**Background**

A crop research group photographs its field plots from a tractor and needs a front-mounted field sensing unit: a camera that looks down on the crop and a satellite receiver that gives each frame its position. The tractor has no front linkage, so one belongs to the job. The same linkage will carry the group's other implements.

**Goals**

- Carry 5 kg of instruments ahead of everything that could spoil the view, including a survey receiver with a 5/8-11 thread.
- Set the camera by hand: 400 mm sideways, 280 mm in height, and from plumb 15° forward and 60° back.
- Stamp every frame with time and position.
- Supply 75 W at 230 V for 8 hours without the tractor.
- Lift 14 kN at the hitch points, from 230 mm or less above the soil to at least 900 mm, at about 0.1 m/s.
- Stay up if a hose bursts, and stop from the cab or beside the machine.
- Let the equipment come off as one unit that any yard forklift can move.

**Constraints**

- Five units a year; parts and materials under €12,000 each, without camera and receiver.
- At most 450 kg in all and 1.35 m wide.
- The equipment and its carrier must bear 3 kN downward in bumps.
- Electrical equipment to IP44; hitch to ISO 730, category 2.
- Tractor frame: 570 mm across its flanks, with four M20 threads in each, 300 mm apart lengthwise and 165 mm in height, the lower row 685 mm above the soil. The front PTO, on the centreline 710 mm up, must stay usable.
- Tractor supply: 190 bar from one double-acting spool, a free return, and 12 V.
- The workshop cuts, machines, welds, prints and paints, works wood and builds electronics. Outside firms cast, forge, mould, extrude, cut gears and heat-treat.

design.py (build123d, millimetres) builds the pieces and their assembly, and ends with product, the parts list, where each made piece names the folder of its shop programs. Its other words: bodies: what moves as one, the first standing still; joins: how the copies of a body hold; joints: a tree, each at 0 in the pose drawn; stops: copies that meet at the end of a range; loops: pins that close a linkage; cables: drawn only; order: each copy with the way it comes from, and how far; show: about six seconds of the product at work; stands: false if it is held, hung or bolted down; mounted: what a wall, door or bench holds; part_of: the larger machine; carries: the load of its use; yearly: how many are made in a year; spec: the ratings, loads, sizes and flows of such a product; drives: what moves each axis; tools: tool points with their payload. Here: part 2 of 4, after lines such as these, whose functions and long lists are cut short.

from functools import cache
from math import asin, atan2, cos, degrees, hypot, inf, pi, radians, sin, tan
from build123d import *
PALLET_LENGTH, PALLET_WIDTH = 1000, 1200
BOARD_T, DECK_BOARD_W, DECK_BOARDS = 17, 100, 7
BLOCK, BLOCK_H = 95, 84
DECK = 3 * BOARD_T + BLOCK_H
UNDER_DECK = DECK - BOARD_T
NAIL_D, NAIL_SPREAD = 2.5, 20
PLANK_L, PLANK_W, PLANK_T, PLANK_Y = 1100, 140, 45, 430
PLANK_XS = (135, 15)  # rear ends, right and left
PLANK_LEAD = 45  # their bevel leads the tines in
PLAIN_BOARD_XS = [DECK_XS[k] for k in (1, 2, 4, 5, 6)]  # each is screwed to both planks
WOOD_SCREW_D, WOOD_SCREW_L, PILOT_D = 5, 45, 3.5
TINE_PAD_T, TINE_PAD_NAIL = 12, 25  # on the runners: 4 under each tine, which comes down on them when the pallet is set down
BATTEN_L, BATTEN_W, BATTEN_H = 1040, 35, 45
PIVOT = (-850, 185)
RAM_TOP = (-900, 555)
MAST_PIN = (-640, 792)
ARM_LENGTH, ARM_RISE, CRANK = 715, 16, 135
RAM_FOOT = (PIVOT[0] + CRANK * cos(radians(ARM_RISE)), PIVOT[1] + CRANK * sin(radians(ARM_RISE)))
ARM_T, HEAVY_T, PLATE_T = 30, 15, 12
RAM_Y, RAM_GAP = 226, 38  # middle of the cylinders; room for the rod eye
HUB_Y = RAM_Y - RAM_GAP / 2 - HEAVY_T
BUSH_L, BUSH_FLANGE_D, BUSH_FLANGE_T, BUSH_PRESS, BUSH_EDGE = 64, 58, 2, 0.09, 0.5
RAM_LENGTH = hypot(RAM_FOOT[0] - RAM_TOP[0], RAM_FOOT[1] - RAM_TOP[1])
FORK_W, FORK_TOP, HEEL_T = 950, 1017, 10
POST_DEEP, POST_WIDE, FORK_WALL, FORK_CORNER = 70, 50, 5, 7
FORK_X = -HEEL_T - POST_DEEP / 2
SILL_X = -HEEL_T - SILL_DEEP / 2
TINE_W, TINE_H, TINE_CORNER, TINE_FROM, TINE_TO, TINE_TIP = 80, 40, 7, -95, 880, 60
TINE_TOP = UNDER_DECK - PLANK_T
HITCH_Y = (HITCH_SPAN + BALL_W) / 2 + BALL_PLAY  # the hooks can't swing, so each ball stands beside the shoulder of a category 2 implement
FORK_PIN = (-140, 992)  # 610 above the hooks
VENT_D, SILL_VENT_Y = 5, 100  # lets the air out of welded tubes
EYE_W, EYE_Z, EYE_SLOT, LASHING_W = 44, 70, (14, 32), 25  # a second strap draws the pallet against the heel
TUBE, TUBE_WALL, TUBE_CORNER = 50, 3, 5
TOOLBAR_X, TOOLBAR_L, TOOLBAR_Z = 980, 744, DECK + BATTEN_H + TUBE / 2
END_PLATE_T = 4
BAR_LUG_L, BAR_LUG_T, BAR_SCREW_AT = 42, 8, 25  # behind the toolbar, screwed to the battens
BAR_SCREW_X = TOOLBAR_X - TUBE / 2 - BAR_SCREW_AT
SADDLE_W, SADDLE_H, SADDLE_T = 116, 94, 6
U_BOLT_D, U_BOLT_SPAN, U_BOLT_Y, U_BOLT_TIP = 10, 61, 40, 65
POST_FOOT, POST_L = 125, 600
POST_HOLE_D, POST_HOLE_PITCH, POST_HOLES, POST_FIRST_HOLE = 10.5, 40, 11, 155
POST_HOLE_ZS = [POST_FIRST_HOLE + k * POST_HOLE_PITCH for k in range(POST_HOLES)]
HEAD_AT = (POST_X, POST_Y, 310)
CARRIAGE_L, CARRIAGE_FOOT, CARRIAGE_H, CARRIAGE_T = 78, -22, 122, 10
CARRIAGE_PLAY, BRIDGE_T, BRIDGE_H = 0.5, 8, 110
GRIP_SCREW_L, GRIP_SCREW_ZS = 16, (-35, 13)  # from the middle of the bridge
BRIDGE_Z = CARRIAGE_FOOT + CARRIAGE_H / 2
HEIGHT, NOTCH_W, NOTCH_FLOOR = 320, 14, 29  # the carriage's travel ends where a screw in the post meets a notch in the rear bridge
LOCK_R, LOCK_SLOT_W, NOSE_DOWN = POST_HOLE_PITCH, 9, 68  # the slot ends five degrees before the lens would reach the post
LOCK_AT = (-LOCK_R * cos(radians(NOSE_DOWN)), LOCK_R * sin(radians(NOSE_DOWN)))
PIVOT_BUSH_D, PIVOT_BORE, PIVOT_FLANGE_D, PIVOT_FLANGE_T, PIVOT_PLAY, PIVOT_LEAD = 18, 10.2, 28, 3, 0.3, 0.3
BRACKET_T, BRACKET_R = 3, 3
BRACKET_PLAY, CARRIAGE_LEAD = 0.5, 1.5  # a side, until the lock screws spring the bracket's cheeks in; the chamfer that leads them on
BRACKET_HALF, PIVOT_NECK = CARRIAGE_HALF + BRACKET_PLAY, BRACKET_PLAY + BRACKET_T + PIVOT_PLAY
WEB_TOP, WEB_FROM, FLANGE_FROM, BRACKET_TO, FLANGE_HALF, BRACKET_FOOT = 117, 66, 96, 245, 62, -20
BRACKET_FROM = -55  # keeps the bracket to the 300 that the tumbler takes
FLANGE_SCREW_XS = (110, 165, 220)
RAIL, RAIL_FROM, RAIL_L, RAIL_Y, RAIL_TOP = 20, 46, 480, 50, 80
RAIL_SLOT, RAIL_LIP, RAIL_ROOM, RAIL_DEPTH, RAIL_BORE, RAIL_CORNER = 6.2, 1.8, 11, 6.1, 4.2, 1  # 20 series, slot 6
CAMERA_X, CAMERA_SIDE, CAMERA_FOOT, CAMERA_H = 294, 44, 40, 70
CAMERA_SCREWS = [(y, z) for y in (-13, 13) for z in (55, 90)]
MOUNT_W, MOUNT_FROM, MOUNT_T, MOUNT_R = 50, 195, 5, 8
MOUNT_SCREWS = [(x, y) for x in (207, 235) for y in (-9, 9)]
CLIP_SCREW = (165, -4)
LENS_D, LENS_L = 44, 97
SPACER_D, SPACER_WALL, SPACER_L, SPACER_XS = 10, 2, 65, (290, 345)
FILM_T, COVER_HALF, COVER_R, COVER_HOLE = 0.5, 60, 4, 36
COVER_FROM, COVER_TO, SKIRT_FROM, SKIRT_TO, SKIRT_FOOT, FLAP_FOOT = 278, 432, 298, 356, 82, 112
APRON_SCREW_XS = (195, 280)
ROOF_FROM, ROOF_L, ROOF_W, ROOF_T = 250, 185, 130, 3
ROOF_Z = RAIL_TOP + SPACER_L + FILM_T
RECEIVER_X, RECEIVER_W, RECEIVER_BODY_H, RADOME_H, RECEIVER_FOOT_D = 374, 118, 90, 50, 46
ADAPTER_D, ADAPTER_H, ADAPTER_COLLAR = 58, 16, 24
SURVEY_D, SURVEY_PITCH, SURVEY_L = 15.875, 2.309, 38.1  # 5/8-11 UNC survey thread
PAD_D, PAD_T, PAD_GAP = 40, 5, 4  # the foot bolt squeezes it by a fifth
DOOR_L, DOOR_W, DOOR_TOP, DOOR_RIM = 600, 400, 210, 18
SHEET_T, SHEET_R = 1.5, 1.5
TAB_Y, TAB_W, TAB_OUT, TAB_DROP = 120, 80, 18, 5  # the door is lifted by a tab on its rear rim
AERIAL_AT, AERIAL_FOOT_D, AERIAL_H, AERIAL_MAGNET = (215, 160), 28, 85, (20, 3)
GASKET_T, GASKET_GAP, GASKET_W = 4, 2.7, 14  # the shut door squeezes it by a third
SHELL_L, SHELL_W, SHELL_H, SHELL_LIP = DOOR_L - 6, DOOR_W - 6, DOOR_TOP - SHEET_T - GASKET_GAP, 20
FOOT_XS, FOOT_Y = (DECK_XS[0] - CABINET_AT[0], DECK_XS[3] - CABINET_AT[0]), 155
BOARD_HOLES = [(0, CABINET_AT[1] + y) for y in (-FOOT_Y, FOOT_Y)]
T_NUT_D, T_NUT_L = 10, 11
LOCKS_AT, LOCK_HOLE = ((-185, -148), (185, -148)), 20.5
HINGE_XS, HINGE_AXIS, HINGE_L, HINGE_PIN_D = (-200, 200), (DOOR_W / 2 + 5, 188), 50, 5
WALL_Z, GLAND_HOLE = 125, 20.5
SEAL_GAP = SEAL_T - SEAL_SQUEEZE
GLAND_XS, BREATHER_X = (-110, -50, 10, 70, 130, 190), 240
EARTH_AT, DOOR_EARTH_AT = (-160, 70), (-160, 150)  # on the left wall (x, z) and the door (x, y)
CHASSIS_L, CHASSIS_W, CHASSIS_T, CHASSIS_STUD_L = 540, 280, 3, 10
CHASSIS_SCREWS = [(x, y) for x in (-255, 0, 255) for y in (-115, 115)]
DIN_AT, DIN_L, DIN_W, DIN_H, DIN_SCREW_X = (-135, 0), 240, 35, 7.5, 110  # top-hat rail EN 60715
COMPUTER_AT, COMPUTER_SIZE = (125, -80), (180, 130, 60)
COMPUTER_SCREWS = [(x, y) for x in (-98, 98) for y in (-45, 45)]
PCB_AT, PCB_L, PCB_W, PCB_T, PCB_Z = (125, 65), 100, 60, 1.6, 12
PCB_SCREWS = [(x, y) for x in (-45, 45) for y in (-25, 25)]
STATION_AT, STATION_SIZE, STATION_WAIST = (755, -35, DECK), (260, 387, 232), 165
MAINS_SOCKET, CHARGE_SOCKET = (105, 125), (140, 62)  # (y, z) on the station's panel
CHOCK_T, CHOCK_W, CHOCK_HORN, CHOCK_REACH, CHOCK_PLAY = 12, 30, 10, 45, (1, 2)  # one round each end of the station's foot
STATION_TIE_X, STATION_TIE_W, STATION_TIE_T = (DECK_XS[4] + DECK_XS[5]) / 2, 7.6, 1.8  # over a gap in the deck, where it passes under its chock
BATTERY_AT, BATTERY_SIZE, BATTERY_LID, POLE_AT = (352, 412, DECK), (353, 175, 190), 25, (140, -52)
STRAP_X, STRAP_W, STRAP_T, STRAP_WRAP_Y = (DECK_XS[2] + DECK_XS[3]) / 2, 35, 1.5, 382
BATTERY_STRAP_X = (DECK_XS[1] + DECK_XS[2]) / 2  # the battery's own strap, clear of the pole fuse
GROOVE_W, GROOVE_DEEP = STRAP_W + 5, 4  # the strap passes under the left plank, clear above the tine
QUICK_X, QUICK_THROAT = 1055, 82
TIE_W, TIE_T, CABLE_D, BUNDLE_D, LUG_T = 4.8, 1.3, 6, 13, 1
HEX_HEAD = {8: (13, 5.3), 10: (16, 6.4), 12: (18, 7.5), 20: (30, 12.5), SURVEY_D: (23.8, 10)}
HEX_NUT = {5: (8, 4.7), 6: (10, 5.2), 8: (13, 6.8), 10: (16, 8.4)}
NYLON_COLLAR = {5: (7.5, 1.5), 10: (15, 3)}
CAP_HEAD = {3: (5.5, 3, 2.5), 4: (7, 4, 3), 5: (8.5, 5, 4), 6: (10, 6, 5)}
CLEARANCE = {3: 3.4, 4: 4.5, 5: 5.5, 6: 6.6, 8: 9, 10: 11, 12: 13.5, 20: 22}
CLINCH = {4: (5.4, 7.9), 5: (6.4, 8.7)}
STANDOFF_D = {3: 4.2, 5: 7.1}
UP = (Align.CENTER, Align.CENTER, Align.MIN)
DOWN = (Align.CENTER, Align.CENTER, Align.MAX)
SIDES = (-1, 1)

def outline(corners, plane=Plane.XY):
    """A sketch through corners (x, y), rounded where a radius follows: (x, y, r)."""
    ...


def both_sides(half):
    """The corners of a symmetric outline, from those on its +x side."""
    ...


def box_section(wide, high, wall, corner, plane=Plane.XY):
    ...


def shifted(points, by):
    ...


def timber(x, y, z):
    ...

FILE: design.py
@cache
def make_drilled_board():
    """A deck board that the cabinet is bolted to"""
    with BuildPart() as board:
        Box(DECK_BOARD_W, PALLET_WIDTH, BOARD_T, align=UP)
        with Locations(*BOARD_HOLES):
            Hole(T_NUT_D / 2)
    return board.part


@cache
def make_stringer():
    return timber(PALLET_LENGTH, BLOCK, BOARD_T)


@cache
def make_block():
    return timber(BLOCK, BLOCK, BLOCK_H)


@cache
def make_runner():
    return timber(BLOCK, PALLET_WIDTH, BOARD_T)


def plank_holes(rear):
    return [(x - rear, 0) for x in PLAIN_BOARD_XS]


def screwed_plank(rear):
    """The origin is under its rear end, which lies at this x on the fork."""
    with BuildPart() as plank:
        extrude(outline([(PLANK_T * tan(radians(PLANK_LEAD)), 0), (PLANK_L, 0), (PLANK_L, PLANK_T), (0, PLANK_T)], Plane.XZ), PLANK_W / 2, both=True)
        with Locations(*plank_holes(rear)):
            Hole(PILOT_D / 2)
    return plank.part


@cache
def make_plank():
    return screwed_plank(PLANK_XS[0])


@cache
def make_grooved_plank():
    """The left one; the two straps round the battery lie in its grooves"""
    with BuildPart() as plank:
        add(screwed_plank(PLANK_XS[1]))
        with Locations(*[(x - PLANK_XS[1], 0) for x in (STRAP_X, BATTERY_STRAP_X)]):
            Box(GROOVE_W, PLANK_W, GROOVE_DEEP, align=UP, mode=Mode.SUBTRACT)
    return plank.part


@cache
def make_tine_pad():
    return timber(BLOCK, TINE_W, TINE_PAD_T)


@cache
def make_batten():
    """All three have the pilot hole for a toolbar lug's screw"""
    with BuildPart() as batten:
        Box(BATTEN_L, BATTEN_W, BATTEN_H, align=UP)
        with Locations((BAR_SCREW_X - BATTEN_L / 2, 0)):
            Hole(PILOT_D / 2)
    return batten.part


CHOCK_INNER = STATION_SIZE[1] / 2 + CHOCK_PLAY[1]


@cache
def make_chock():
    """The origin is under the middle of the power station"""
    half, tip, back = STATION_SIZE[0] / 2 + CHOCK_PLAY[0], CHOCK_INNER - CHOCK_REACH, CHOCK_INNER + CHOCK_W
    with BuildPart() as chock:
        extrude(outline(both_sides([(half, CHOCK_INNER, STATION_CORNER), (half, tip, 3), (half + CHOCK_HORN, tip, 3), (half + CHOCK_HORN, back, 8)])), CHOCK_T)
    return chock.part


@cache
def make_nail(length):
    with BuildPart() as nail:
        Cylinder(NAIL_D / 2, length, align=DOWN)
        Cylinder(3, 0.8, align=DOWN)
    return nail.part


# Cabinet: a folded shell with two welded ends, and a door

SHEET_OUT = SHEET_R + SHEET_T
END_W, END_TAB_W = SHELL_W - 2 * SHEET_T, SHELL_W - 2 * SHELL_LIP - 0.6
WALL_HOLES = [*[(x, WALL_Z, GLAND_HOLE) for x in (*GLAND_XS, BREATHER_X)], (*EARTH_AT, 6)]
FEET = [(x, s * FOOT_Y) for x in FOOT_XS for s in SIDES]


@cache
def make_cabinet_shell():
    half, t, lip = SHELL_W / 2, SHEET_T, SHELL_W / 2 - SHELL_LIP
    section = [(half, 0, SHEET_OUT), (half, SHELL_H, SHEET_OUT), (lip, SHELL_H), (lip, SHELL_H - t), (half - t, SHELL_H - t, SHEET_R), (half - t, t, SHEET_R)]
    with BuildPart() as shell:
        extrude(outline(both_sides(section), Plane.YZ), SHELL_L / 2, both=True)
        with Locations(Plane.XY.offset(t)):
            with Locations(*FEET):
                Hole(CLEARANCE[8] / 2, t)
        for x, z, d in WALL_HOLES:
            with Locations(Plane((x, half, z), z_dir=(0, 1, 0))):
                Hole(d / 2, t)
    return shell.part


def end_wall(tab_top):
    """Fills the shell's section up to its lips; a relief slit parts each shoulder from the tab."""
    t, tab, root = SHEET_T, END_TAB_W / 2, SHELL_H - SHEET_OUT - 1
    return outline(both_sides([(END_W / 2, t, SHEET_R), (END_W / 2, SHELL_H - t, SHEET_R), (tab + 1, SHELL_H - t), (tab + 1, root), (tab, root), (tab, tab_top)]))


@cache
def make_cabinet_end():
    """Lies on its outer face, with the lip folded up. Its seams and slits are welded tight, and ground flush under the gasket; drawn without beads"""
    t, shoulder = SHEET_T, SHELL_H - SHEET_OUT
    with BuildPart() as end:
        extrude(end_wall(shoulder), t)
        lip = [(shoulder - t, 0), (SHELL_H, 0, SHEET_OUT), (SHELL_H, SHELL_LIP), (SHELL_H - t, SHELL_LIP), (SHELL_H - t, t, SHEET_R), (shoulder - t, t)]
        extrude(outline(lip, Plane.YZ), END_TAB_W / 2, both=True)
    return end.part


DOOR_RELIEF = SHEET_OUT + 0.5
DOOR_HOLES = [*[(x, -y, LOCK_HOLE) for x, y in LOCKS_AT], (DOOR_EARTH_AT[0], -DOOR_EARTH_AT[1], 6)]


@cache
def make_door():
    """Lies on its outer face, with the rim folded up."""
    t = SHEET_T
    with BuildPart() as door:
        for across, along, plane in ((DOOR_W, DOOR_L, Plane.YZ), (DOOR_L, DOOR_W, Plane.XZ)):
            half = across / 2
            section = [(half, 0, SHEET_OUT), (half, DOOR_RIM), (half - t, DOOR_RIM), (half - t, t, SHEET_R)]
            extrude(outline(both_sides(section), plane), along / 2 - DOOR_RELIEF, both=True)
        rim, low = -DOOR_L / 2, DOOR_RIM + TAB_DROP
        tab = [(rim + t, DOOR_RIM - 1), (rim + t, low, SHEET_OUT), (rim - TAB_OUT, low), (rim - TAB_OUT, low - t), (rim, low - t, SHEET_R), (rim, DOOR_RIM - 1)]
        extrude(outline(tab, Plane.XZ.offset(-TAB_Y)), TAB_W / 2, both=True)
        for x, y, d in DOOR_HOLES:
            with Locations((x, y)):
                Hole(d / 2)
    return door.part


@cache
def make_door_gasket():
    with BuildPart() as gasket:
        with BuildSketch():
            RectangleRounded(SHELL_L - 8, SHELL_W - 8, 8)
            RectangleRounded(SHELL_L - 8 - 2 * GASKET_W, SHELL_W - 8 - 2 * GASKET_W, 3, mode=Mode.SUBTRACT)
        extrude(amount=GASKET_T)
    return gasket.part


@cache
def make_cabinet_pad():
    with BuildPart() as pad:
        Cylinder(PAD_D / 2, PAD_T, align=UP)
        Hole(CLEARANCE[8] / 2)
    return pad.part


CHASSIS_NUTS = shifted(COMPUTER_SCREWS, COMPUTER_AT) + shifted([(s * DIN_SCREW_X, 0) for s in SIDES], DIN_AT)
PCB_POSTS = shifted(PCB_SCREWS, PCB_AT)


@cache
def make_chassis_plate():
    with BuildPart() as plate:
        with BuildSketch():
            RectangleRounded(CHASSIS_L, CHASSIS_W, 8)
        extrude(amount=CHASSIS_T)
        for places, d in ((CHASSIS_SCREWS, CLEARANCE[5]), (CHASSIS_NUTS, CLINCH[4][0]), (PCB_POSTS, STANDOFF_D[3])):
            with Locations(*places):
                Hole(d / 2)
    return plate.part


@cache
def make_trigger_board():
    """Fires the camera in step with the receiver's pulse per second"""
    with BuildPart() as board:
        with BuildSketch():
            RectangleRounded(PCB_L, PCB_W, 2)
        extrude(amount=PCB_T)
        with Locations(*PCB_SCREWS):
            Hole(3.2 / 2)
    return board.part


@cache
def make_hinge_leaf():
    """The half on the wall, with a stop that keeps the open door off the deep clamp's bar; the origin is on the pin"""
    wall = SHELL_W / 2 - HINGE_AXIS[0]
    with BuildPart() as leaf:
        extrude(outline([(wall, -30), (wall + 3, -30), (wall + 3, -10), (14, -10), (14, 2), (8, 2), (8, -6), (wall, -6)], Plane.YZ), HINGE_L / 2, both=True)
        with Locations(*[(s * (HINGE_L / 2 - 5), 0, 0) for s in SIDES]):
            Cylinder(4.5, 10, rotation=(0, 90, 0))
            Box(10, 6, 7, align=DOWN)
        with Locations(Plane.YZ):
            Hole(HINGE_PIN_D / 2)
    return leaf.part


@cache
def make_hinge_wing():
    """The half on the door"""
    rim = DOOR_W / 2 - HINGE_AXIS[0]
    with BuildPart() as wing:
        extrude(outline([(rim, 1), (rim + 3, 1), (rim + 3, 18), (rim, 18)], Plane.YZ), HINGE_L / 2 - 10.2, both=True)
        with Locations(Plane.YZ):
            Cylinder(4.5, HINGE_L - 20.4)
            Hole(HINGE_PIN_D / 2 + 0.05)
    return wing.part


@cache
def make_hinge_pin():
    with BuildPart() as pin:
        Cylinder(HINGE_PIN_D / 2, HINGE_L, rotation=(0, 90, 0))
    return pin.part


LOCK_DEPTH, TONGUE_T, LOCK_SQUARE, SQUARE_H = 20, 3, 8, 2.7  # the square is lower than the tongue, so that the washer clamps it


@cache
def make_lock_housing():
    """z = 0 is the door's outer face."""
    with BuildPart() as housing:
        with Locations((0, 0, SEAL_GAP)):
            Cone(21, 18, 3 - SEAL_GAP, align=UP)
            Cylinder(10, LOCK_DEPTH + SEAL_GAP - 0.1, align=DOWN)
        Hole(7)
    return housing.part


@cache
def make_lock_insert():
    """Double-bit, with a square for the tongue."""
    with BuildPart() as insert:
        with Locations((0, 0, 2)):
            Cylinder(6.95, LOCK_DEPTH + 2, align=DOWN)
            Hole(5.5, 6)
            Box(3, 11, 6, align=DOWN)
        with Locations(Plane.YX.offset(LOCK_DEPTH + SQUARE_H)):
            Box(LOCK_SQUARE, LOCK_SQUARE, SQUARE_H, align=DOWN)
            Hole(5 / 2, 11)
    return insert.part


@cache
def make_lock_tongue():
    """Catches under the shell's lip."""
    catch, foot, t = SHELL_H - SHEET_T - DOOR_TOP, -LOCK_DEPTH, TONGUE_T
    with BuildPart() as tongue:
        side = [(10, foot), (10, foot - t), (-22, foot - t), (-28, catch - t), (-42, catch - t), (-42, catch), (-26, catch), (-20, foot)]
        extrude(outline(side, Plane.YZ), 9, both=True)
        for s in SIDES:  # ramps that draw the door onto its gasket
            extrude(outline([(s * 2, catch), (s * 9, catch), (s * 9, catch - 2.2)], Plane.XZ.offset(26)), 16, dir=(0, -1, 0), mode=Mode.SUBTRACT)
        extrude(outline([(-37, catch), (-42, catch), (-42, catch - 2.2)], Plane.YZ), 9, both=True, mode=Mode.SUBTRACT)
        Box(LOCK_SQUARE, LOCK_SQUARE, 2 * LOCK_DEPTH, align=DOWN, mode=Mode.SUBTRACT)
    return tongue.part


GLAND_NOSE, GLAND_TAIL = 28, 10


@cache
def make_gland():
    with BuildPart() as gland:
        with BuildSketch():
            RegularPolygon(12, 6, major_radius=False)
        extrude(amount=4)
        Cylinder(10, GLAND_NOSE, align=UP)
        fillet(gland.edges().group_by(Axis.Z)[-1], 4)
        with BuildSketch(Plane.XY.offset(8)):
            RegularPolygon(12, 6, major_radius=False)
        extrude(amount=13)
        Cylinder(10, GLAND_TAIL, align=DOWN)
        Hole(4)
    return gland.part


@cache
def make_breather():
    with BuildPart() as plug:
        with BuildSketch():
            RegularPolygon(12, 6, major_radius=False)
        extrude(amount=5)
        Cylinder(11, 11, align=UP)
        fillet(plug.edges().group_by(Axis.Z)[-1], 3)
        Cylinder(10, GLAND_TAIL, align=DOWN)
    return plug.part


@cache
def make_aerial():
    """Brings the receiver's corrections in; its foot is a magnet."""
    foot = AERIAL_FOOT_D / 2
    with BuildPart() as aerial:
        revolve(outline([(0, 0), (foot, 0), (foot, 8, 3), (5, 16, 6), (4, 28), (2.5, 30), (2.5, AERIAL_H, 2), (0, AERIAL_H)], Plane.XZ), Axis.Z)
        Cylinder(AERIAL_MAGNET[0] / 2 + 0.05, AERIAL_MAGNET[1], align=UP, mode=Mode.SUBTRACT)
    return aerial.part


@cache
def make_din_rail():
    with BuildPart() as rail:
        section = [(13.5, 0), (13.5, DIN_H - 1), (DIN_W / 2, DIN_H - 1), (DIN_W / 2, DIN_H), (12.5, DIN_H), (12.5, 1)]
        extrude(outline(both_sides(section), Plane.YZ), DIN_L / 2, both=True)
        with Locations(*[(s * DIN_SCREW_X, 0) for s in SIDES]):
            Hole(CLEARANCE[4] / 2)
    return rail.part


def din_module(wide, long, shoulder, nose, high, ways):
    """A housing whose foot clips round the rail's edges; z = 0 is the rail's top, with a row of terminals on each shoulder."""
    edge = DIN_W / 2
    half = [(edge, 0), (edge, -1), (edge - 0.8, -1), (edge, -4), (long / 2, -4), (long / 2, shoulder), (nose / 2, shoulder), (nose / 2, high)]
    with BuildPart() as module:
        extrude(outline(both_sides(half), Plane.YZ), wide / 2, both=True)
        with Locations((0, 0, shoulder)):
            with GridLocations(wide / ways, (long + nose) / 2, ways, 2):
                Hole(1.8, 5)
    return module.part


# Width, length, height of the shoulders, length of the nose, height, terminals in a row
BREAKER = (36, 85, 45, 45, 68, 2)
SUPPLY = (40, 125, 100, 90, 113, 4)
FUSES = (16, 66, 36, 36, 58, 2)
TERMINALS = (24, 56, 36, 20, 42, 4)


@cache
def make_breaker():
    with BuildPart() as breaker:
        add(din_module(*BREAKER))
        with Locations((0, 6, BREAKER[4])):
            Box(30, 8, 8, align=UP)
    return breaker.part


@cache
def make_supply():
    with BuildPart() as supply:
        add(din_module(*SUPPLY))
        with Locations((0, 0, SUPPLY[4])):
            with GridLocations(0, 8, 1, 9):
                Box(28, 3, 2, align=DOWN, mode=Mode.SUBTRACT)
    return supply.part


@cache
def make_fuse_block():
    return din_module(*FUSES)


@cache
def make_terminal_block():
    return din_module(*TERMINALS)


COMPUTER_PORTS, COMPUTER_PORT_Z = {"power": -75, "aerial": -55, "cab": -35, "camera": 72, "serial": 18}, 34


@cache
def make_computer():
    long, wide, high = COMPUTER_SIZE
    with BuildPart() as computer:
        Box(long, wide, high, align=UP)
        with Locations((0, 0, high)):
            with GridLocations(8, 0, 21, 1):
                Box(5, wide, 14, align=DOWN, mode=Mode.SUBTRACT)
        Box(long + 30, wide - 20, 2, align=UP)
        with Locations(*[(x, wide / 2, COMPUTER_PORT_Z) for x in COMPUTER_PORTS.values()]):
            Box(14, 16, 12)
        with Locations(*COMPUTER_SCREWS):
            Hole(CLEARANCE[4] / 2)
    return computer.part


# Power station and battery, bought

STATION_FOOT, STATION_CORNER, STATION_SKIN = 6, 28, 3
STATION_PANEL, STATION_GRILLE = (326, 128), (110, 146)
PLUG_D, PLUG_DEPTH, PLUG_OUT, PLUG_W, PLUG_DROP, PLUG_TAIL, FIELD_DEEP = 37, 17, 32, 44, 58, 76, 2
CHARGE_PLUG = (16, 8)


def station_windows():
    """What shows of the black core through the aluminium case: the front panel and a grille at each end."""
    long, wide, high = STATION_SIZE
    with BuildPart() as windows:
        with Locations((long / 4, 0, STATION_WAIST)):
            Box(long / 2, *STATION_PANEL, align=DOWN)
        with Locations((0, 0, STATION_WAIST)):
            Box(STATION_GRILLE[0], wide, STATION_GRILLE[1], align=DOWN)
    return windows.part


@cache
def make_station_case():
    long, wide, high = STATION_SIZE
    with BuildPart() as case:
        extrude(box_section(long, wide, STATION_SKIN, STATION_CORNER, Plane.XY.offset(STATION_FOOT)), STATION_WAIST - STATION_FOOT)
        add(station_windows(), mode=Mode.SUBTRACT)
    return case.part


@cache
def make_station_core():
    long, wide, high = STATION_SIZE
    with BuildPart() as core:
        with BuildSketch(Plane.XY.offset(STATION_WAIST)):
            RectangleRounded(long, wide, STATION_CORNER)
        extrude(amount=high - STATION_WAIST)
        fillet(core.edges().group_by(Axis.Z)[-1], 6)
        with BuildSketch():
            RectangleRounded(long - 2 * STATION_SKIN, wide - 2 * STATION_SKIN, STATION_CORNER - STATION_SKIN)
        extrude(amount=STATION_WAIST)
        add(station_windows())
        for s in SIDES:  # hand room under each handle, and the seat of the handle
            room = [(s * (wide / 2 + 1), STATION_WAIST + 4), (s * (wide / 2 - 52), STATION_WAIST + 26), (s * (wide / 2 - 52), high + 1), (s * (wide / 2 + 1), high + 1)]
            extrude(outline(room, Plane.YZ), long / 2 - 36, both=True, mode=Mode.SUBTRACT)
            with Locations((0, s * (wide / 2 - 16), high - 16)):
                Box(long - 16, 34, 18, align=UP, mode=Mode.SUBTRACT)
            with Locations((0, s * wide / 2, STATION_WAIST - STATION_GRILLE[1] / 2)):
                with Locations(*[(0, 0, 12 * k) for k in range(-5, 6)]):
                    Box(STATION_GRILLE[0] - 16, 6, 5, mode=Mode.SUBTRACT)
        with BuildSketch(Plane.XY.offset(high)):  # seam of the lid
            RectangleRounded(long - 30, wide - 124, 10)
            RectangleRounded(long - 33, wide - 127, 8.5, mode=Mode.SUBTRACT)
        extrude(amount=-1.5, mode=Mode.SUBTRACT)
        with BuildSketch(Plane.YZ.offset(long / 2)):  # display, and the fields of the DC, USB and mains outlets
            for y, z, w, h in ((0, 138, 96, 40), (0, 92, 96, 34), (-105, 125, 92, 66), (*MAINS_SOCKET, 92, 66), (0, high - 24, 70, 16)):
                with Locations((y, z)):
                    RectangleRounded(w, h, 5)
        extrude(amount=-FIELD_DEEP, mode=Mode.SUBTRACT)
        with BuildSketch(Plane.YZ.offset(long / 2)):
            with Locations(MAINS_SOCKET):
                Circle(PLUG_D / 2)
            with Locations((-128, 125), (-85, 125)):
                Circle(10.5)
            with Locations(*[(y, 92) for y in (-30, -10, 10, 30)]):
                Rectangle(13, 6)
            with Locations(CHARGE_SOCKET):
                Rectangle(*CHARGE_PLUG)
        extrude(amount=-PLUG_DEPTH, mode=Mode.SUBTRACT)
    return core.part


@cache
def make_station_handle():
    with BuildPart() as handle:
        Box(STATION_SIZE[0] - 18, 32, 19, align=UP)
        fillet(handle.edges().filter_by(Axis.Z), 12)
        fillet(handle.edges().group_by(Axis.Z)[-1], 8)
    return handle.part


def band(corners, t, wide, plane):
    """A closed strap that lies round these corners."""
    with BuildPart() as strap:
        with BuildSketch(plane):
            add(outline(corners))
            offset(amount=t)
            add(outline(corners), mode=Mode.SUBTRACT)
        extrude(amount=wide / 2, both=True)
    return strap.part


@cache
def make_station_tie():
    """Round a handle, down the station's end and under the chock."""
    end, top, back = STATION_SIZE[1] / 2, STATION_SIZE[2] + 3, CHOCK_INNER + CHOCK_W
    loop = [(CHOCK_INNER, 0), (back, 0), (back, CHOCK_T), (end, top, 8), (end - 32, top, 8), (end - 32, top - 19), (CHOCK_INNER, STATION_WAIST + 8, 5)]
    root, tip = (end + 7, top - 40), (end + 46, top - 75)
    with BuildPart() as tie:
        add(band(loop, STATION_TIE_T, STATION_TIE_W, Plane.YZ))
        with Locations((0, root[0] + 4, root[1])):  # its lock, and the loose tail
            Box(STATION_TIE_W + 4, 10, 10)
        extrude(outline([root, tip, *shifted([tip, root], (0, 1.3 * STATION_TIE_T))], Plane.YZ), STATION_TIE_W / 2, both=True)
    return tie.part


@cache
def make_mains_plug():
    """CEE 7/7, angled; its cord leaves toward -y. A collar seals it on the panel, and its body holds the RCD with a test and a reset button"""
    with BuildPart() as plug:
        with BuildSketch():
            with Locations((0, (PLUG_W / 2 - PLUG_DROP) / 2)):
                RectangleRounded(PLUG_W, PLUG_W / 2 + PLUG_DROP, PLUG_D / 2)
        extrude(amount=PLUG_OUT)
        fillet(plug.edges().group_by(Axis.Z)[-1], 7)
        Cylinder(PLUG_D / 2, PLUG_DEPTH, align=DOWN)
        Cylinder(PLUG_W / 2 - 1, FIELD_DEEP, align=DOWN)
        with Locations((0, -18, PLUG_OUT), (0, -34, PLUG_OUT)):
            Cylinder(5, 1.5, align=UP)
        with Locations(Plane.XZ.offset(PLUG_DROP - 4)):
            with Locations((0, PLUG_OUT / 2)):
                Cone(8, 5.5, PLUG_TAIL - PLUG_DROP + 4, align=UP)
    return plug.part


@cache
def make_charge_plug():
    """Drawn 0.02 into its socket, whose sprung contacts grip it."""
    with BuildPart() as plug:
        with Locations((0, 0, -PLUG_DEPTH)):
            Box(CHARGE_PLUG[0] + 0.04, CHARGE_PLUG[1] + 0.04, PLUG_DEPTH + 12, align=UP)
    return plug.part


POLE_H, POLE_FUSE_H, POLE_FUSE_FOOT, POLE_FUSE_REACH = 6, 20, 4, 48


@cache
def make_battery_case():
    """Case L5 of EN 50342."""
    long, wide, high = BATTERY_SIZE
    with BuildPart() as case:
        Box(long - 4, wide - 4, high - BATTERY_LID, align=UP)
        fillet(case.edges().filter_by(Axis.Z), 8)
        Box(long, wide, 12, align=UP)
    return case.part


@cache
def make_battery_lid():
    long, wide, high = BATTERY_SIZE
    with BuildPart() as lid:
        Box(long, wide, BATTERY_LID, align=DOWN)
        fillet(lid.edges().filter_by(Axis.Z), 10)
        fillet(lid.edges().group_by(Axis.Z)[-1], 3)
        with Locations(*[(s * POLE_AT[0], POLE_AT[1], POLE_H) for s in SIDES]):
            Cylinder(11, POLE_H, align=DOWN)
            Hole(8 / 2, 16)
    return lid.part


@cache
def make_pole_fuse():
    """The screw clamps only its foot; the lead leaves the insulated far end, behind the fuse"""
    with BuildPart() as fuse:
        extrude(outline([(-14, -14, 6), (POLE_FUSE_REACH, -14, 3), (POLE_FUSE_REACH, 14, 3), (-14, 14, 6)]), POLE_FUSE_H)
        with Locations((0, 0, POLE_FUSE_H)):
            CounterBoreHole(CLEARANCE[8] / 2, 11, POLE_FUSE_H - POLE_FUSE_FOOT)
    return fuse.part


RATCHET_AT, RATCHET_SIZE = (STRAP_X, BATTERY_AT[1] - 45, DECK + BATTERY_SIZE[2] + STRAP_T), (48, 85, 26)


@cache
def make_strap():
    """Wound round the fork's top rail, led down to the ratchet, and round battery, deck and plank; the origin is under the ratchet.
    The loop doesn't take in the tine, and the run from the rail slackens when the pallet is set down, so the fork never hangs on the battery."""
    t, (x, y, z) = STRAP_T, RATCHET_AT
    rail = (FORK_X - x, STRAP_WRAP_Y - y, FORK_TOP - POST_WIDE / 2 - z)
    low, right = TINE_TOP + GROOVE_DEEP - z, BATTERY_AT[1] - BATTERY_SIZE[1] / 2 - y
    with BuildPart() as strap:
        plank = [PLANK_Y + s * PLANK_W / 2 - y for s in SIDES]
        loop = [(right, -t, 3), (right, -t - BATTERY_SIZE[2] - 2, 5), (plank[0] - 0.5, low, 1), (plank[1] + 0.3, low, 1), (plank[1] + 0.3, -t, 3)]
        with BuildSketch(Plane.YZ):
            add(outline(loop))
            offset(amount=t)
            add(outline(loop), mode=Mode.SUBTRACT)
        extrude(amount=STRAP_W / 2, both=True)
        extrude(box_section(POST_DEEP + 4 * t, POST_WIDE + 4 * t, 2 * t, FORK_CORNER + 2 * t, Plane(rail, (1, 0, 0), (0, -1, 0))), STRAP_W, both=True)
        corner = Vector(rail) + (POST_DEEP / 2 + 1.6, STRAP_W / 2 - 1, POST_WIDE / 2 - 8)
        for end in (Vector(-8, 0, -0.5), corner + (60, 20, -240)):  # the taut run, and the loose tail
            for centre in (corner, end):
                with BuildSketch(Plane(centre)):
                    Rectangle(t * 1.3, STRAP_W)
            loft()
    return strap.part


@cache
def make_battery_strap():
    """Round battery, deck and plank alone, so it stays tight when the pallet leaves the fork; the origin is under the battery"""
    half, top, low = BATTERY_SIZE[1] / 2, BATTERY_SIZE[2], TINE_TOP + GROOVE_DEEP - DECK
    right, left = [PLANK_Y + s * PLANK_W / 2 - BATTERY_AT[1] for s in SIDES]
    return band([(-half, top, 3), (-half, -2, 5), (right - 0.5, low, 1), (left + 0.3, low, 1), (left + 0.3, top, 3)], STRAP_T, LASHING_W, Plane.YZ)


@cache
def make_ratchet():
    wide, long, high = RATCHET_SIZE
    with BuildPart() as ratchet:
        extrude(outline([(-long / 2, 0), (long / 2, 0), (long / 2, high - 10, 3), (-10, high, 20), (-long / 2, high, 10)], Plane.YZ), wide / 2, both=True)
        with Locations((0, 0, 3)):
            Box(wide - 6, long, high, align=UP, mode=Mode.SUBTRACT)
        with Locations((0, -long / 2 + 13, 14), (0, long / 2 - 8, 9)):
            Cylinder(6, wide, rotation=(0, 90, 0))
        with Locations((-wide / 2, 0, 0)):  # the way of the run from the fork
            Box(wide, STRAP_W + 4, high + 1, align=UP, mode=Mode.SUBTRACT)
    return ratchet.part


@cache
def make_pallet_strap():
    """Round the pallet's rear middle block and through the lashing eye"""
    loop = [(SILL_X + EYE_SLOT[0] / 2, PLATE_T / 2), (0, BLOCK / 2), (BLOCK, BLOCK / 2)]
    return band([*[(x, -y) for x, y in loop], *reversed(loop)], STRAP_T, LASHING_W, Plane.XY)


@cache
def make_strap_buckle():
    """Lies on the strap, along x"""
    with BuildPart() as buckle:
        extrude(outline([(-22, 0), (22, 0), (22, 6, 2), (-10, 14, 8), (-22, 14, 5)], Plane.XZ), LASHING_W / 2 + 4, both=True)
    return buckle.part


# Clamps, bought; z = 0 is the underside of the deck, on the bar's axis

QUICK_GAP = TOOLBAR_Z + TUBE / 2 - UNDER_DECK
QUICK_BAR, QUICK_PAD = (19, 6), (38, 30, 6)
QUICK_NOSE, QUICK_HEEL = -QUICK_THROAT - 18, -QUICK_THROAT + 18


@cache
def make_quick_bar():
    with BuildPart() as bar:
        with Locations((0, 0, -60)):
            Box(*QUICK_BAR, 475, align=UP)
        fillet(bar.edges().filter_by(Axis.Z), 2)
        with Locations(Plane.XZ):
            with Locations((0, 390)):  # takes the fixed jaw when the clamp is turned into a spreader
                Hole(5 / 2)
    return bar.part


@cache
def make_quick_foot():
    with BuildPart() as foot:
        side = [(26, -20, 8), (24, -74, 12), (-22, -76, 25), (QUICK_NOSE, -20, 8), (QUICK_NOSE, -6), (QUICK_HEEL, -6), (-50, -24, 8), (-22, -28, 10), (-14, -20, 5)]
        extrude(outline(side, Plane.XZ), 15, both=True)
        chamfer(foot.faces().filter_by(Axis.Y).edges(), 2.5)
        add(make_quick_bar(), mode=Mode.SUBTRACT)
    return foot.part


@cache
def make_quick_grip():
    """The sliding jaw with its pistol grip."""
    with BuildPart() as grip:
        side = [(QUICK_NOSE, 6), (QUICK_HEEL, 6), (-50, 22, 8), (-26, 24, 8), (-16, 14, 8), (20, 16, 14), (34, 55, 30), (34, 128, 14), (-34, 128, 22), (-48, 80, 40), (QUICK_NOSE, 20, 8)]
        extrude(outline(side, Plane.XZ.shift_origin((0, 0, QUICK_GAP))), 16, both=True)
        chamfer(grip.faces().filter_by(Axis.Y).edges(), 3)
        for x, z, high, wide in ((24, 102, 36, 26), (60, 108, 30, 27), (100, 104, 32, 29), (128, 95, 36, 28), (138, 92, 24, 18)):
            with BuildSketch(Plane.YZ.shift_origin((0, 0, QUICK_GAP + z)).offset(x)):
                RectangleRounded(wide, high, wide * 0.4)
        loft()
        with BuildSketch(Plane.XZ.offset(16), Plane.XZ.offset(-17)):  # label fields
            with Locations((-2, QUICK_GAP + 70)):
                RectangleRounded(26, 82, 9)
        extrude(amount=-1, mode=Mode.SUBTRACT)
        add(make_quick_bar(), mode=Mode.SUBTRACT)
    return grip.part


@cache
def make_quick_trigger():
    with BuildPart() as trigger:
        side = [(34, 58), (70, 42, 60), (108, 4, 6), (126, 18, 6), (92, 58, 50), (34, 82)]
        extrude(outline(side, Plane.XZ.shift_origin((0, 0, QUICK_GAP))), 10, both=True)
        chamfer(trigger.faces().filter_by(Axis.Y).edges(), 2.5)
        add(make_quick_grip(), mode=Mode.SUBTRACT)
    return trigger.part


@cache
def make_quick_pad():
    with BuildPart() as pad:
        Box(*QUICK_PAD, align=UP)
        fillet(pad.edges().filter_by(Axis.Z), 5)
    return pad.part


F_BAR, F_ARM_Z, F_ARM_H, F_SPINDLE_D, F_GRIP_Z = (30, 8), 105, 28, 12, 148
F_GAP = BOARD_T + BATTEN_H


@cache
def make_f_bar(throat):
    """The bar with its fixed jaw."""
    with BuildPart() as bar:
        with Locations((0, 0, -45)):
            Box(*F_BAR, 905, align=UP)
        fillet(bar.edges().filter_by(Axis.Z), 2)
        jaw = [(-20, -48, 4), (30, -48, 20), (throat + 14, -20, 6), (throat + 14, 0), (throat - 14, 0), (throat - 20, -10), (-20, -10, 4)]
        extrude(outline(jaw, Plane.XZ), 9, both=True)
    return bar.part


@cache
def make_f_arm(throat):
    with BuildPart() as arm:
        top = F_ARM_Z + F_ARM_H
        extrude(outline([(-24, F_ARM_Z - 2, 3), (throat + 14, F_ARM_Z + 4, 3), (throat + 14, top, 3), (-24, top, 3)], Plane.XZ), 10, both=True)
        Box(*F_BAR, 2 * top, align=UP, mode=Mode.SUBTRACT)
        with Locations((throat, 0)):
            Hole(F_SPINDLE_D / 2)
    return arm.part


@cache
def make_f_spindle():
    """The screw with its swivel pad, which stands on z = 0."""
    with BuildPart() as spindle:
        Cylinder(14, 4, align=UP)
        with Locations((0, 0, 4)):
            Cone(14, 7, 9, align=UP)
        Cylinder(F_SPINDLE_D / 2, F_GRIP_Z - F_GAP, align=UP)
    return spindle.part

@cache
def make_f_handle():
    with BuildPart() as handle:
        revolve(outline([(0, 0), (13, 0, 3), (15, 18, 10), (11, 34, 20), (18, 75, 80), (20, 128, 10), (0, 128)], Plane.XZ), Axis.Z)
        with Locations((0, 0, 84)):  # finger flutes
            with PolarLocations(23, 4, 45):
                Cylinder(7, 66, mode=Mode.SUBTRACT)
    return handle.part


# Toolbar, post and carriage

@cache
def make_toolbar():
    with BuildPart() as bar:
        extrude(box_section(TUBE, TUBE, TUBE_WALL, TUBE_CORNER, Plane.XZ), TOOLBAR_L / 2, both=True)
        with Locations(Plane.YX.offset(TUBE / 2)):
            Hole(VENT_D / 2, 2 * TUBE_WALL)
    return bar.part


@cache
def make_end_plate():
    """Its two holes bolt the toolbar to other carriers."""
    with BuildPart() as plate:
        extrude(outline([(29, -29, 4), (29, 30, 10), (-2, 66, 16), (-108, 66, 16), (-108, 22, 16), (-42, -29, 16)]), END_PLATE_T)
        with Locations((-87, 46), (-29, 46)):
            Hole(CLEARANCE[10] / 2)
    return plate.part


@cache
def make_toolbar_lug():
    """Holds the toolbar's back down against the head's overhang; the origin is under its screw"""
    rear = BAR_SCREW_AT - BAR_LUG_L
    with BuildPart() as lug:
        extrude(outline([(BAR_SCREW_AT, -BATTEN_W / 2), (BAR_SCREW_AT, BATTEN_W / 2), (rear, BATTEN_W / 2, 8), (rear, -BATTEN_W / 2, 8)]), BAR_LUG_T)
        with Locations((0, 0, BAR_LUG_T)):
            CounterSinkHole(CLEARANCE[WOOD_SCREW_D] / 2, WOOD_SCREW_D, counter_sink_angle=90)
    return lug.part


TOP_STOP_Z = HEAD_AT[2] + HEIGHT + BRIDGE_Z + NOTCH_FLOOR + CAP_HEAD[6][0] / 2 - POST_FOOT
TOP_STOP = Plane((-TUBE / 2, 0, TOP_STOP_Z), (0, 1, 0), (-1, 0, 0))


@cache
def make_post():
    with BuildPart() as post:
        extrude(box_section(TUBE, TUBE, TUBE_WALL, TUBE_CORNER), POST_L)
        with Locations(TOP_STOP):
            Hole(6 / 2, 2 * TUBE_WALL)
        with Locations(Plane.XZ):
            with Locations(*[(0, z) for z in POST_HOLE_ZS]):
                Hole(POST_HOLE_D / 2)
    return post.part


@cache
def make_post_plug():
    with BuildPart() as plug:
        with BuildSketch():
            RectangleRounded(TUBE - 1, TUBE - 1, TUBE_CORNER)
        extrude(amount=2)
        extrude(box_section(TUBE - 2 * TUBE_WALL, TUBE - 2 * TUBE_WALL, 1.5, TUBE_CORNER - TUBE_WALL), -14)
    return plug.part


@cache
def make_saddle():
    with BuildPart() as saddle:
        with BuildSketch():
            RectangleRounded(SADDLE_W, SADDLE_H, 5)
        extrude(amount=SADDLE_T)
        with GridLocations(2 * U_BOLT_Y, U_BOLT_SPAN, 2, 2):
            Hole(CLEARANCE[U_BOLT_D] / 2)
    return saddle.part


@cache
def make_u_bolt():
    """For a 50 square tube at the origin; the legs point along +x."""
    back, leg = -(TUBE + U_BOLT_D) / 2, U_BOLT_SPAN / 2
    with BuildPart() as bolt:
        with BuildLine(Plane.XZ):
            FilletPolyline((U_BOLT_TIP, leg), (back, leg), (back, -leg), (U_BOLT_TIP, -leg), radius=U_BOLT_D)
        with BuildSketch(Plane((U_BOLT_TIP, 0, leg), z_dir=(1, 0, 0))):
            Circle(U_BOLT_D / 2)
        sweep()
    return bolt.part


@cache
def make_carriage_side():
    with BuildPart() as side:
        with BuildSketch():
            with Locations((0, BRIDGE_Z)):
                RectangleRounded(CARRIAGE_L, CARRIAGE_H, 4)
        extrude(amount=CARRIAGE_T)
        front = CARRIAGE_L / 2
        for face, inward in ((0, CARRIAGE_LEAD), (CARRIAGE_T, -CARRIAGE_LEAD)):  # on both faces, so that it serves on either side
            extrude(outline([(front - CARRIAGE_LEAD, face), (front, face), (front, face + inward)], Plane.XZ), CARRIAGE_H, both=True, mode=Mode.SUBTRACT)
        Hole(10 / 2)
        with Locations(LOCK_AT):
            Hole(8 / 2)
    return side.part


@cache
def make_front_bridge():
    with BuildPart() as bridge:
        Box(TUBE + 2 * CARRIAGE_PLAY, BRIDGE_H, BRIDGE_T, align=UP)
    return bridge.part


@cache
def make_rear_bridge():
    with BuildPart() as bridge:
        Box(TUBE + 2 * CARRIAGE_PLAY, BRIDGE_H, BRIDGE_T, align=UP)
        extrude(outline(both_sides([(NOTCH_W / 2, NOTCH_FLOOR, 2), (NOTCH_W / 2, BRIDGE_H)])), BRIDGE_T, mode=Mode.SUBTRACT)
        with Locations(*[(0, z) for z in GRIP_SCREW_ZS]):
            Hole(8 / 2)
    return bridge.part


@cache
def make_pitch_bush():
    with BuildPart() as bush:
        Cylinder((PIVOT_BUSH_D - PIVOT_PLAY) / 2, PIVOT_NECK, align=DOWN)
        Cylinder(PIVOT_FLANGE_D / 2, PIVOT_FLANGE_T, align=UP)
        Hole(PIVOT_BORE / 2)
        chamfer(bush.edges().filter_by(GeomType.CIRCLE).group_by(Axis.Z)[-1].sort_by(SortBy.RADIUS)[-1], BUSH_EDGE)
        chamfer(bush.edges().filter_by(GeomType.CIRCLE).group_by(Axis.Z)[0].sort_by(SortBy.RADIUS)[-1], PIVOT_LEAD)
    return bush.part


# Head

BRACKET_OUT = BRACKET_R + BRACKET_T
CHEEK_EDGE, FLANGE_EDGE = WEB_TOP - BRACKET_OUT, RAIL_TOP + BRACKET_OUT  # where the side's two bends begin


def head_cheek():
    """One side of the head's bracket, with the slot for its lock screw; the flange begins 30 after the web, so that their reliefs leave no neck."""
    web, flange, deep = WEB_FROM - 2 * BRACKET_T, FLANGE_FROM - 2 * BRACKET_T, BRACKET_T
    with BuildSketch() as cheek:
        add(outline([(BRACKET_TO, FLANGE_EDGE), (BRACKET_TO, CHEEK_EDGE), (WEB_FROM, CHEEK_EDGE), (WEB_FROM, CHEEK_EDGE - deep, 2.5),
                     (web, CHEEK_EDGE - deep, 2), (web, CHEEK_EDGE), (-36, CHEEK_EDGE, 26), (BRACKET_FROM, 20, 60), (BRACKET_FROM, BRACKET_FOOT, 16), (web, BRACKET_FOOT, 30),
                     (web, 30, 30), (flange, 70, 20), (flange, FLANGE_EDGE + deep, 2.5), (FLANGE_FROM, FLANGE_EDGE + deep, 2.5), (FLANGE_FROM, FLANGE_EDGE)]))
        SlotArc(Edge.make_circle(LOCK_R, start_angle=0, end_angle=180), LOCK_SLOT_W, mode=Mode.SUBTRACT)
        Circle(PIVOT_BUSH_D / 2, mode=Mode.SUBTRACT)
    return cheek.sketch


@cache
def make_head_bracket():
    t, inner, outer = BRACKET_T, BRACKET_HALF, BRACKET_HALF + BRACKET_T
    with BuildPart() as bracket:
        web = [(outer, CHEEK_EDGE - 1), (outer, WEB_TOP, BRACKET_OUT), (-outer, WEB_TOP, BRACKET_OUT), (-outer, CHEEK_EDGE - 1),
               (-inner, CHEEK_EDGE - 1), (-inner, WEB_TOP - t, BRACKET_R), (inner, WEB_TOP - t, BRACKET_R), (inner, CHEEK_EDGE - 1)]
        extrude(outline(web, Plane.YZ.offset(WEB_FROM)), BRACKET_TO - WEB_FROM)
        for s in SIDES:
            extrude(Plane.XZ.offset(s * (inner + t / 2)) * head_cheek(), t / 2, both=True)
            flange = [(s * inner, FLANGE_EDGE + 1), (s * inner, RAIL_TOP, BRACKET_OUT), (s * FLANGE_HALF, RAIL_TOP), (s * FLANGE_HALF, RAIL_TOP + t),
                      (s * outer, RAIL_TOP + t, BRACKET_R), (s * outer, FLANGE_EDGE + 1)]
            extrude(outline(flange, Plane.YZ.offset(FLANGE_FROM)), BRACKET_TO - FLANGE_FROM)
        with Locations(*[(x, s * RAIL_Y) for x in FLANGE_SCREW_XS for s in SIDES], *MOUNT_SCREWS, CLIP_SCREW):
            Hole(CLEARANCE[5] / 2)
    return bracket.part


def rail_section():
    """Corners of the 20 x 20 profile: one slot, turned four times."""
    half, mouth, room, lip, floor = RAIL / 2, RAIL_SLOT / 2, RAIL_ROOM / 2, RAIL / 2 - RAIL_LIP, RAIL / 2 - RAIL_DEPTH
    side = [(half - RAIL_CORNER, half), (mouth, half), (mouth, lip), (room, lip), (room, room + 1.1), (floor - 1.1, floor)]
    corners = both_sides(side)
    return [(x * cos(a) - y * sin(a), x * sin(a) + y * cos(a)) for a in map(radians, range(0, 360, 90)) for x, y in corners]


@cache
def make_rail():
    with BuildPart() as rail:
        extrude(outline(rail_section(), Plane.YZ), RAIL_L)
        with Locations(Plane.YZ):
            Hole(RAIL_BORE / 2)
    return rail.part


@cache
def make_slot_nut():
    """z = 0 is the rail's face."""
    with BuildPart() as nut:
        section = [(2.9, -0.6), (2.9, -RAIL_LIP), (5, -RAIL_LIP), (5, -3.5), (3.1, -5.4)]
        extrude(outline(both_sides(section), Plane.YZ), 6, both=True)
        Hole(5 / 2)
    return nut.part


MOUNT_FACE = CAMERA_X - CAMERA_SIDE / 2
MOUNT_TOP, MOUNT_FOOT = WEB_TOP - BRACKET_T, CAMERA_FOOT + 5


@cache
def make_camera_mount():
    """An angle under the bracket's web; the origin is its outer corner."""
    t, long, deep = MOUNT_T, MOUNT_FACE - MOUNT_FROM, MOUNT_TOP - MOUNT_FOOT
    with BuildPart() as mount:
        extrude(outline([(-long, 0), (0, 0, MOUNT_R + t), (0, -deep), (-t, -deep), (-t, -t, MOUNT_R), (-long, -t)], Plane.XZ), MOUNT_W / 2, both=True)
        with Locations(*shifted(MOUNT_SCREWS, (-MOUNT_FACE, 0))):
            Hole(CLINCH[5][0] / 2)
        with Locations(Plane.YZ):
            with Locations(*shifted(CAMERA_SCREWS, (0, -MOUNT_TOP))):
                Hole(CLEARANCE[3] / 2, t)
    return mount.part


CAMERA_PLUG_YS, CAMERA_PLUG_Z = (-10, 10), CAMERA_H + 19
C_MOUNT_D, C_MOUNT_PITCH, C_MOUNT_L = 25.4, 0.794, 4  # 1 inch x 32


@cache
def make_camera():
    """z = 0 is its C-mount flange; angled plugs for network and trigger stand on its back."""
    with BuildPart() as camera:
        Box(CAMERA_SIDE, CAMERA_SIDE, CAMERA_H, align=UP)
        fillet(camera.edges().filter_by(Axis.Z), 4)
        with Locations(*[(-4, y, CAMERA_H) for y in CAMERA_PLUG_YS]):
            Box(28, 14, 26, align=UP)
        with Locations(Plane.YX):
            Hole(C_MOUNT_D / 2, 10)
        with Locations(*[Plane((-CAMERA_SIDE / 2, y, z - CAMERA_FOOT), z_dir=(-1, 0, 0)) for y, z in CAMERA_SCREWS]):
            Hole(3 / 2, 7)
    return camera.part


LENS_RING_Z, LENS_RING_H = -38, 7


@cache
def make_lens():
    r, thread = LENS_D / 2, C_MOUNT_D / 2
    side = [(0, C_MOUNT_L), (thread, C_MOUNT_L), (thread, 0), (r - 4, 0), (r - 4, -8), (r + 1, -10), (r + 1, -22), (r - 2, -24), (r - 2, LENS_RING_Z),
            (r, LENS_RING_Z), (r, -66), (r - 1, -67), (r - 1, -73), (r, -74), (r, -LENS_L, 1), (r - 5, -LENS_L), (r - 5, 2 - LENS_L),
            (r - 3, 2 - LENS_L), (r - 3, 4 - LENS_L), (0, 4 - LENS_L)]
    with BuildPart() as lens:
        revolve(outline(side, Plane.XZ), Axis.Z)
    return lens.part


@cache
def make_lens_ring():
    """The iris ring with its thumb screw."""
    with BuildPart() as ring:
        Cylinder(LENS_D / 2 + 2, LENS_RING_H, align=UP)
        with Locations((LENS_D / 2 + 4, 0, LENS_RING_H / 2)):
            Cylinder(2.5, 8, rotation=(0, 90, 0))
        Hole(LENS_D / 2 - 2)
    return ring.part


@cache
def make_lens_glass():
    with BuildPart() as glass:
        Cylinder(LENS_D / 2 - 3, 2, align=DOWN)
    return glass.part


@cache
def make_spacer():
    with BuildPart() as spacer:
        Cylinder(SPACER_D / 2, SPACER_L, align=UP)
        Hole(SPACER_D / 2 - SPACER_WALL)
    return spacer.part


ROOF_SCREWS = [(x, s * RAIL_Y) for x in SPACER_XS for s in SIDES]


@cache
def make_roof():
    """Shades the camera and is the receiver's ground plane; the origin is under the receiver."""
    with BuildPart() as roof:
        with BuildSketch():
            with Locations((ROOF_FROM + ROOF_L / 2 - RECEIVER_X, 0)):
                RectangleRounded(ROOF_L, ROOF_W, 3)
        extrude(amount=ROOF_T)
        Hole(16.5 / 2)
        with Locations(*shifted(ROOF_SCREWS, (-RECEIVER_X, 0))):
            Hole(CLEARANCE[5] / 2)
    return roof.part


COVER_EDGE = ROOF_Z - COVER_R - FILM_T
SKIRT = [(COVER_FROM, COVER_EDGE), (COVER_FROM, COVER_EDGE - 4), (SKIRT_FROM, COVER_EDGE - 14, 6), (SKIRT_FROM, SKIRT_FOOT, 6), (SKIRT_TO - 6, SKIRT_FOOT, 6),
         (SKIRT_TO, FLAP_FOOT + 4, 10), (COVER_TO + 10, FLAP_FOOT, 4), (COVER_TO, COVER_EDGE - 4), (COVER_TO, COVER_EDGE)]


@cache
def make_rain_cover():
    t, half = FILM_T, COVER_HALF
    with BuildPart() as cover:
        section = [(half, COVER_EDGE - 1), (half + t, COVER_EDGE - 1), (half + t, ROOF_Z, COVER_R + t), (-half - t, ROOF_Z, COVER_R + t),
                   (-half - t, COVER_EDGE - 1), (-half, COVER_EDGE - 1), (-half, ROOF_Z - t, COVER_R), (half, ROOF_Z - t, COVER_R)]
        extrude(outline(section, Plane.YZ.offset(COVER_FROM)), COVER_TO - COVER_FROM)
        for s in SIDES:
            extrude(outline(SKIRT, Plane.XZ.offset(s * (half + t / 2))), t / 2, both=True)
        with Locations(*ROOF_SCREWS):
            Hole(CLEARANCE[5] / 2)
        with Locations((RECEIVER_X, 0)):
            Hole(COVER_HOLE / 2)
    return cover.part


@cache
def make_apron():
    """A loose flap of clear film beside the lens, which hangs bare; the origin is its rear screw."""
    span = APRON_SCREW_XS[1] - APRON_SCREW_XS[0]
    with BuildPart() as apron:
        extrude(outline([(-26, 9, 3), (-18, -14, 10), (62, -102, 6), (span + 14, -62, 6), (span + 14, 9, 3)]), FILM_T)
        with Locations((0, 0), (span, 0)):
            Hole(CLEARANCE[5] / 2)
    return apron.part


RECEIVER_FLARE = 62  # height over which the body widens


@cache
def make_adapter():
    """Lifts the receiver off the roof and cradles its neck from the rear right."""
    with BuildPart() as adapter:
        Cylinder(ADAPTER_D / 2 - 4, ADAPTER_H, align=UP)
        top, foot = ADAPTER_H + ADAPTER_COLLAR, RECEIVER_FOOT_D / 2 + 3
        lip = foot + ADAPTER_COLLAR * (RECEIVER_W - RECEIVER_FOOT_D) / 2 / RECEIVER_FLARE + 2
        collar = [(ADAPTER_D / 2 - 6, 0), (ADAPTER_D / 2 + 1, 0), (ADAPTER_D / 2 + 1, ADAPTER_H), (lip + 3, top - 3), (lip + 3, top), (lip - 1, top),
                  (lip - 1, top - 2), (foot, ADAPTER_H), (ADAPTER_D / 2 - 6, ADAPTER_H)]
        revolve(outline(collar, Plane.XZ), Axis.Z, 110)
        Hole(16.5 / 2)
    return adapter.part


def octagon(across, z):
    with BuildSketch(Plane.XY.offset(z)) as section:
        RegularPolygon(across / 2, 8, major_radius=False, rotation=22.5)
        fillet(section.vertices(), across * 0.25)
    return section.sketch


RECEIVER_PLUG = (-52, 0, 30)


@cache
def make_receiver_body():
    with BuildPart() as body:
        loft([octagon(RECEIVER_FOOT_D, 0), octagon(RECEIVER_W - 4, RECEIVER_FLARE), octagon(RECEIVER_W, RECEIVER_BODY_H - 6), octagon(RECEIVER_W, RECEIVER_BODY_H)], ruled=True)
        for turn in (-45, 135):  # the edges of its port flaps
            with Locations(Rot(0, 0, turn)):
                with Locations(*[(RECEIVER_W / 2 - 2, s * 13, RECEIVER_FLARE + 2) for s in SIDES]):
                    Box(12, 4, 26, mode=Mode.SUBTRACT)
        with Locations(Plane(RECEIVER_PLUG, z_dir=(1, 0, 0))):
            Cylinder(6, 24, align=UP)
        with Locations(Plane.YX):
            Hole(SURVEY_D / 2, 18)
    return body.part


@cache
def make_radome():
    with BuildPart() as radome:
        rows = ((RECEIVER_W - 3, 0), (RECEIVER_W - 9, RADOME_H - 12), (RECEIVER_W - 14, RADOME_H - 5), (RECEIVER_W - 30, RADOME_H - 1), (RECEIVER_W - 70, RADOME_H))
        loft([octagon(*row) for row in rows], ruled=True)
    return radome.part


CLIP_REACH, CLIP_D = 19, BUNDLE_D


@cache
def make_cable_clip():
    """A P-clip; its screw is at the origin."""
    with BuildPart() as clip:
        with Locations((0, -CLIP_REACH / 2 + 3, 0)):
            Box(12, CLIP_REACH + 6, 1.6, align=UP)
        with Locations(Plane((0, -CLIP_REACH, CLIP_D / 2 + 1.6), z_dir=(1, 0, 0))):
            Cylinder(CLIP_D / 2 + 1.6, 12)
            Hole(CLIP_D / 2)
        Hole(CLEARANCE[5] / 2)
    return clip.part


# Standard fasteners

def hexagon(across, high):
    with BuildPart() as prism:
        with BuildSketch():
            RegularPolygon(across / 2, 6, major_radius=False)
        extrude(amount=high)
    return prism.part


@cache
def make_hex_bolt(d, length):
    with BuildPart() as bolt:
        add(hexagon(*HEX_HEAD[d]))
        Cylinder(d / 2, length, align=DOWN)
    return bolt.part


@cache
def make_cap_screw(d, length):
    across, high, key = CAP_HEAD[d]
    with BuildPart() as screw:
        Cylinder(across / 2, high, align=UP)
        Cylinder(d / 2, length, align=DOWN)
        with Locations((0, 0, 0.45 * high)):
            add(hexagon(key, high), mode=Mode.SUBTRACT)
    return screw.part


@cache
def make_nut(d, across=None, high=None):
    with BuildPart() as nut:
        add(hexagon(across, high) if across else hexagon(*HEX_NUT[d]))
        Hole(d / 2)
    return nut.part


@cache
def make_nylon_nut(d):
    across, high = NYLON_COLLAR[d]
    with BuildPart() as nut:
        add(hexagon(*HEX_NUT[d]))
        Cylinder(across / 2, HEX_NUT[d][1] + high, align=UP)
        Hole(d / 2)
    return nut.part


@cache
def make_wood_screw(d, length):
    """Countersunk; z = 0 is the top of its head."""
    with BuildPart() as screw:
        revolve(outline([(0, 0), (d, 0), (d / 2, -d / 2), (d / 2, 1.2 * d - length), (0.2, -length), (0, -length)], Plane.XZ), Axis.Z)
    return screw.part


T_NUT_FLANGE, STUD_THREAD = (22, 1.5), 8


@cache
def make_t_nut():
    """Driven into the deck board from below; drawn without its four prongs"""
    with BuildPart() as nut:
        Cylinder(T_NUT_FLANGE[0] / 2, T_NUT_FLANGE[1], align=DOWN)
        Cylinder(T_NUT_D / 2, T_NUT_L, align=UP)
        Hole(8 / 2)
    return nut.part


@cache
def make_tapped_stud():
    """Stud-welded to the cabinet's floor, which stays closed"""
    with BuildPart() as stud:
        Cylinder(STANDOFF_D[5] / 2, CHASSIS_STUD_L, align=UP)
        Cylinder(8 / 2, 1, align=UP)
        with Locations((0, 0, CHASSIS_STUD_L)):
            Hole(5 / 2, STUD_THREAD)
    return stud.part


def lug_mouth(d):
    return 3 * d, 0, 0.4 * d


@cache
def make_lug(d):
    """A crimped ring terminal for a screw of size d; its barrel points along +x"""
    reach, _, radius = lug_mouth(d)
    with BuildPart() as lug:
        Cylinder(d, LUG_T, align=UP)
        with Locations((d, 0)):
            Box(2 * d, 0.6 * d, LUG_T, align=UP)
        with Locations(Plane.YZ.shift_origin((0, 0, radius)).offset(reach)):
            Cylinder(radius, 1.4 * d, align=DOWN)
        Hole(d / 2 + 0.2)
    return lug.part


@cache
def make_tie(wide, high, room):
    """Round a bar that runs along x, with room for cables on its -y side"""
    with BuildPart() as tie:
        with BuildSketch(Plane.YZ):
            with Locations((-room / 2, 0)):
                RectangleRounded(wide + room + 2 * TIE_T, high + 2 * TIE_T, TIE_T)
                Rectangle(wide + room, high, mode=Mode.SUBTRACT)
        extrude(amount=TIE_W / 2, both=True)
    return tie.part


@cache
def make_ring(bore, outside, high):
    """A washer, a flat seal or a clinch standoff."""
    with BuildPart() as ring:
        Cylinder(outside / 2, high, align=UP)
        Hole(bore / 2)
    return ring.part


@cache
def make_clinch_nut(d):
    shank, body = CLINCH[d]
    with BuildPart() as nut:
        Cylinder(body / 2, 2, align=UP)
        Cylinder(shank / 2, 0.9, align=DOWN)
        Hole(d / 2)
    return nut.part


@cache
def make_stud(d, length, align=UP):
    with BuildPart() as stud:
        Cylinder(d / 2, length, align=align)
    return stud.part


# Places

X, Y, Z = Vector(1, 0, 0), Vector(0, 1, 0), Vector(0, 0, 1)
FLIP = Rot(180, 0, 0)


def facing(at, way, x_dir=None):
    """A place whose z axis points along way."""
    return Location(Plane(at, x_dir or (Y if abs(Vector(way).X) > 0.9 else X), way))


def on_plane(point, y=0):
    return Vector(point[0], y, point[1])


def plate_pair(point, inner, t):
    """Two upright plates, right and left, with their inner faces at -inner and +inner."""
    return [facing(on_plane(point, y), -Y) for y in (-inner, inner + t)]


def aimed(start, end, y=0):
    way = (on_plane(end) - on_plane(start)).normalized()
    return Location(Plane(on_plane(start, y), Vector(-way.Z, 0, way.X), way))


ROCKER = Pos(on_plane(PIVOT)) * Rot(0, -ARM_RISE, 0)
RAMS = [aimed(RAM_TOP, RAM_FOOT, s * RAM_Y) for s in SIDES]
RODS = [place * Pos(0, 0, RAM_LENGTH) for place in RAMS]
HOOKS = [ROCKER * Pos(ARM_LENGTH, s * HITCH_Y, 0) for s in SIDES]
TOP_LINK = aimed(MAST_PIN, FORK_PIN)
HUBS = [ROCKER * facing((0, s * HUB_Y, 0), s * Y) for s in SIDES]
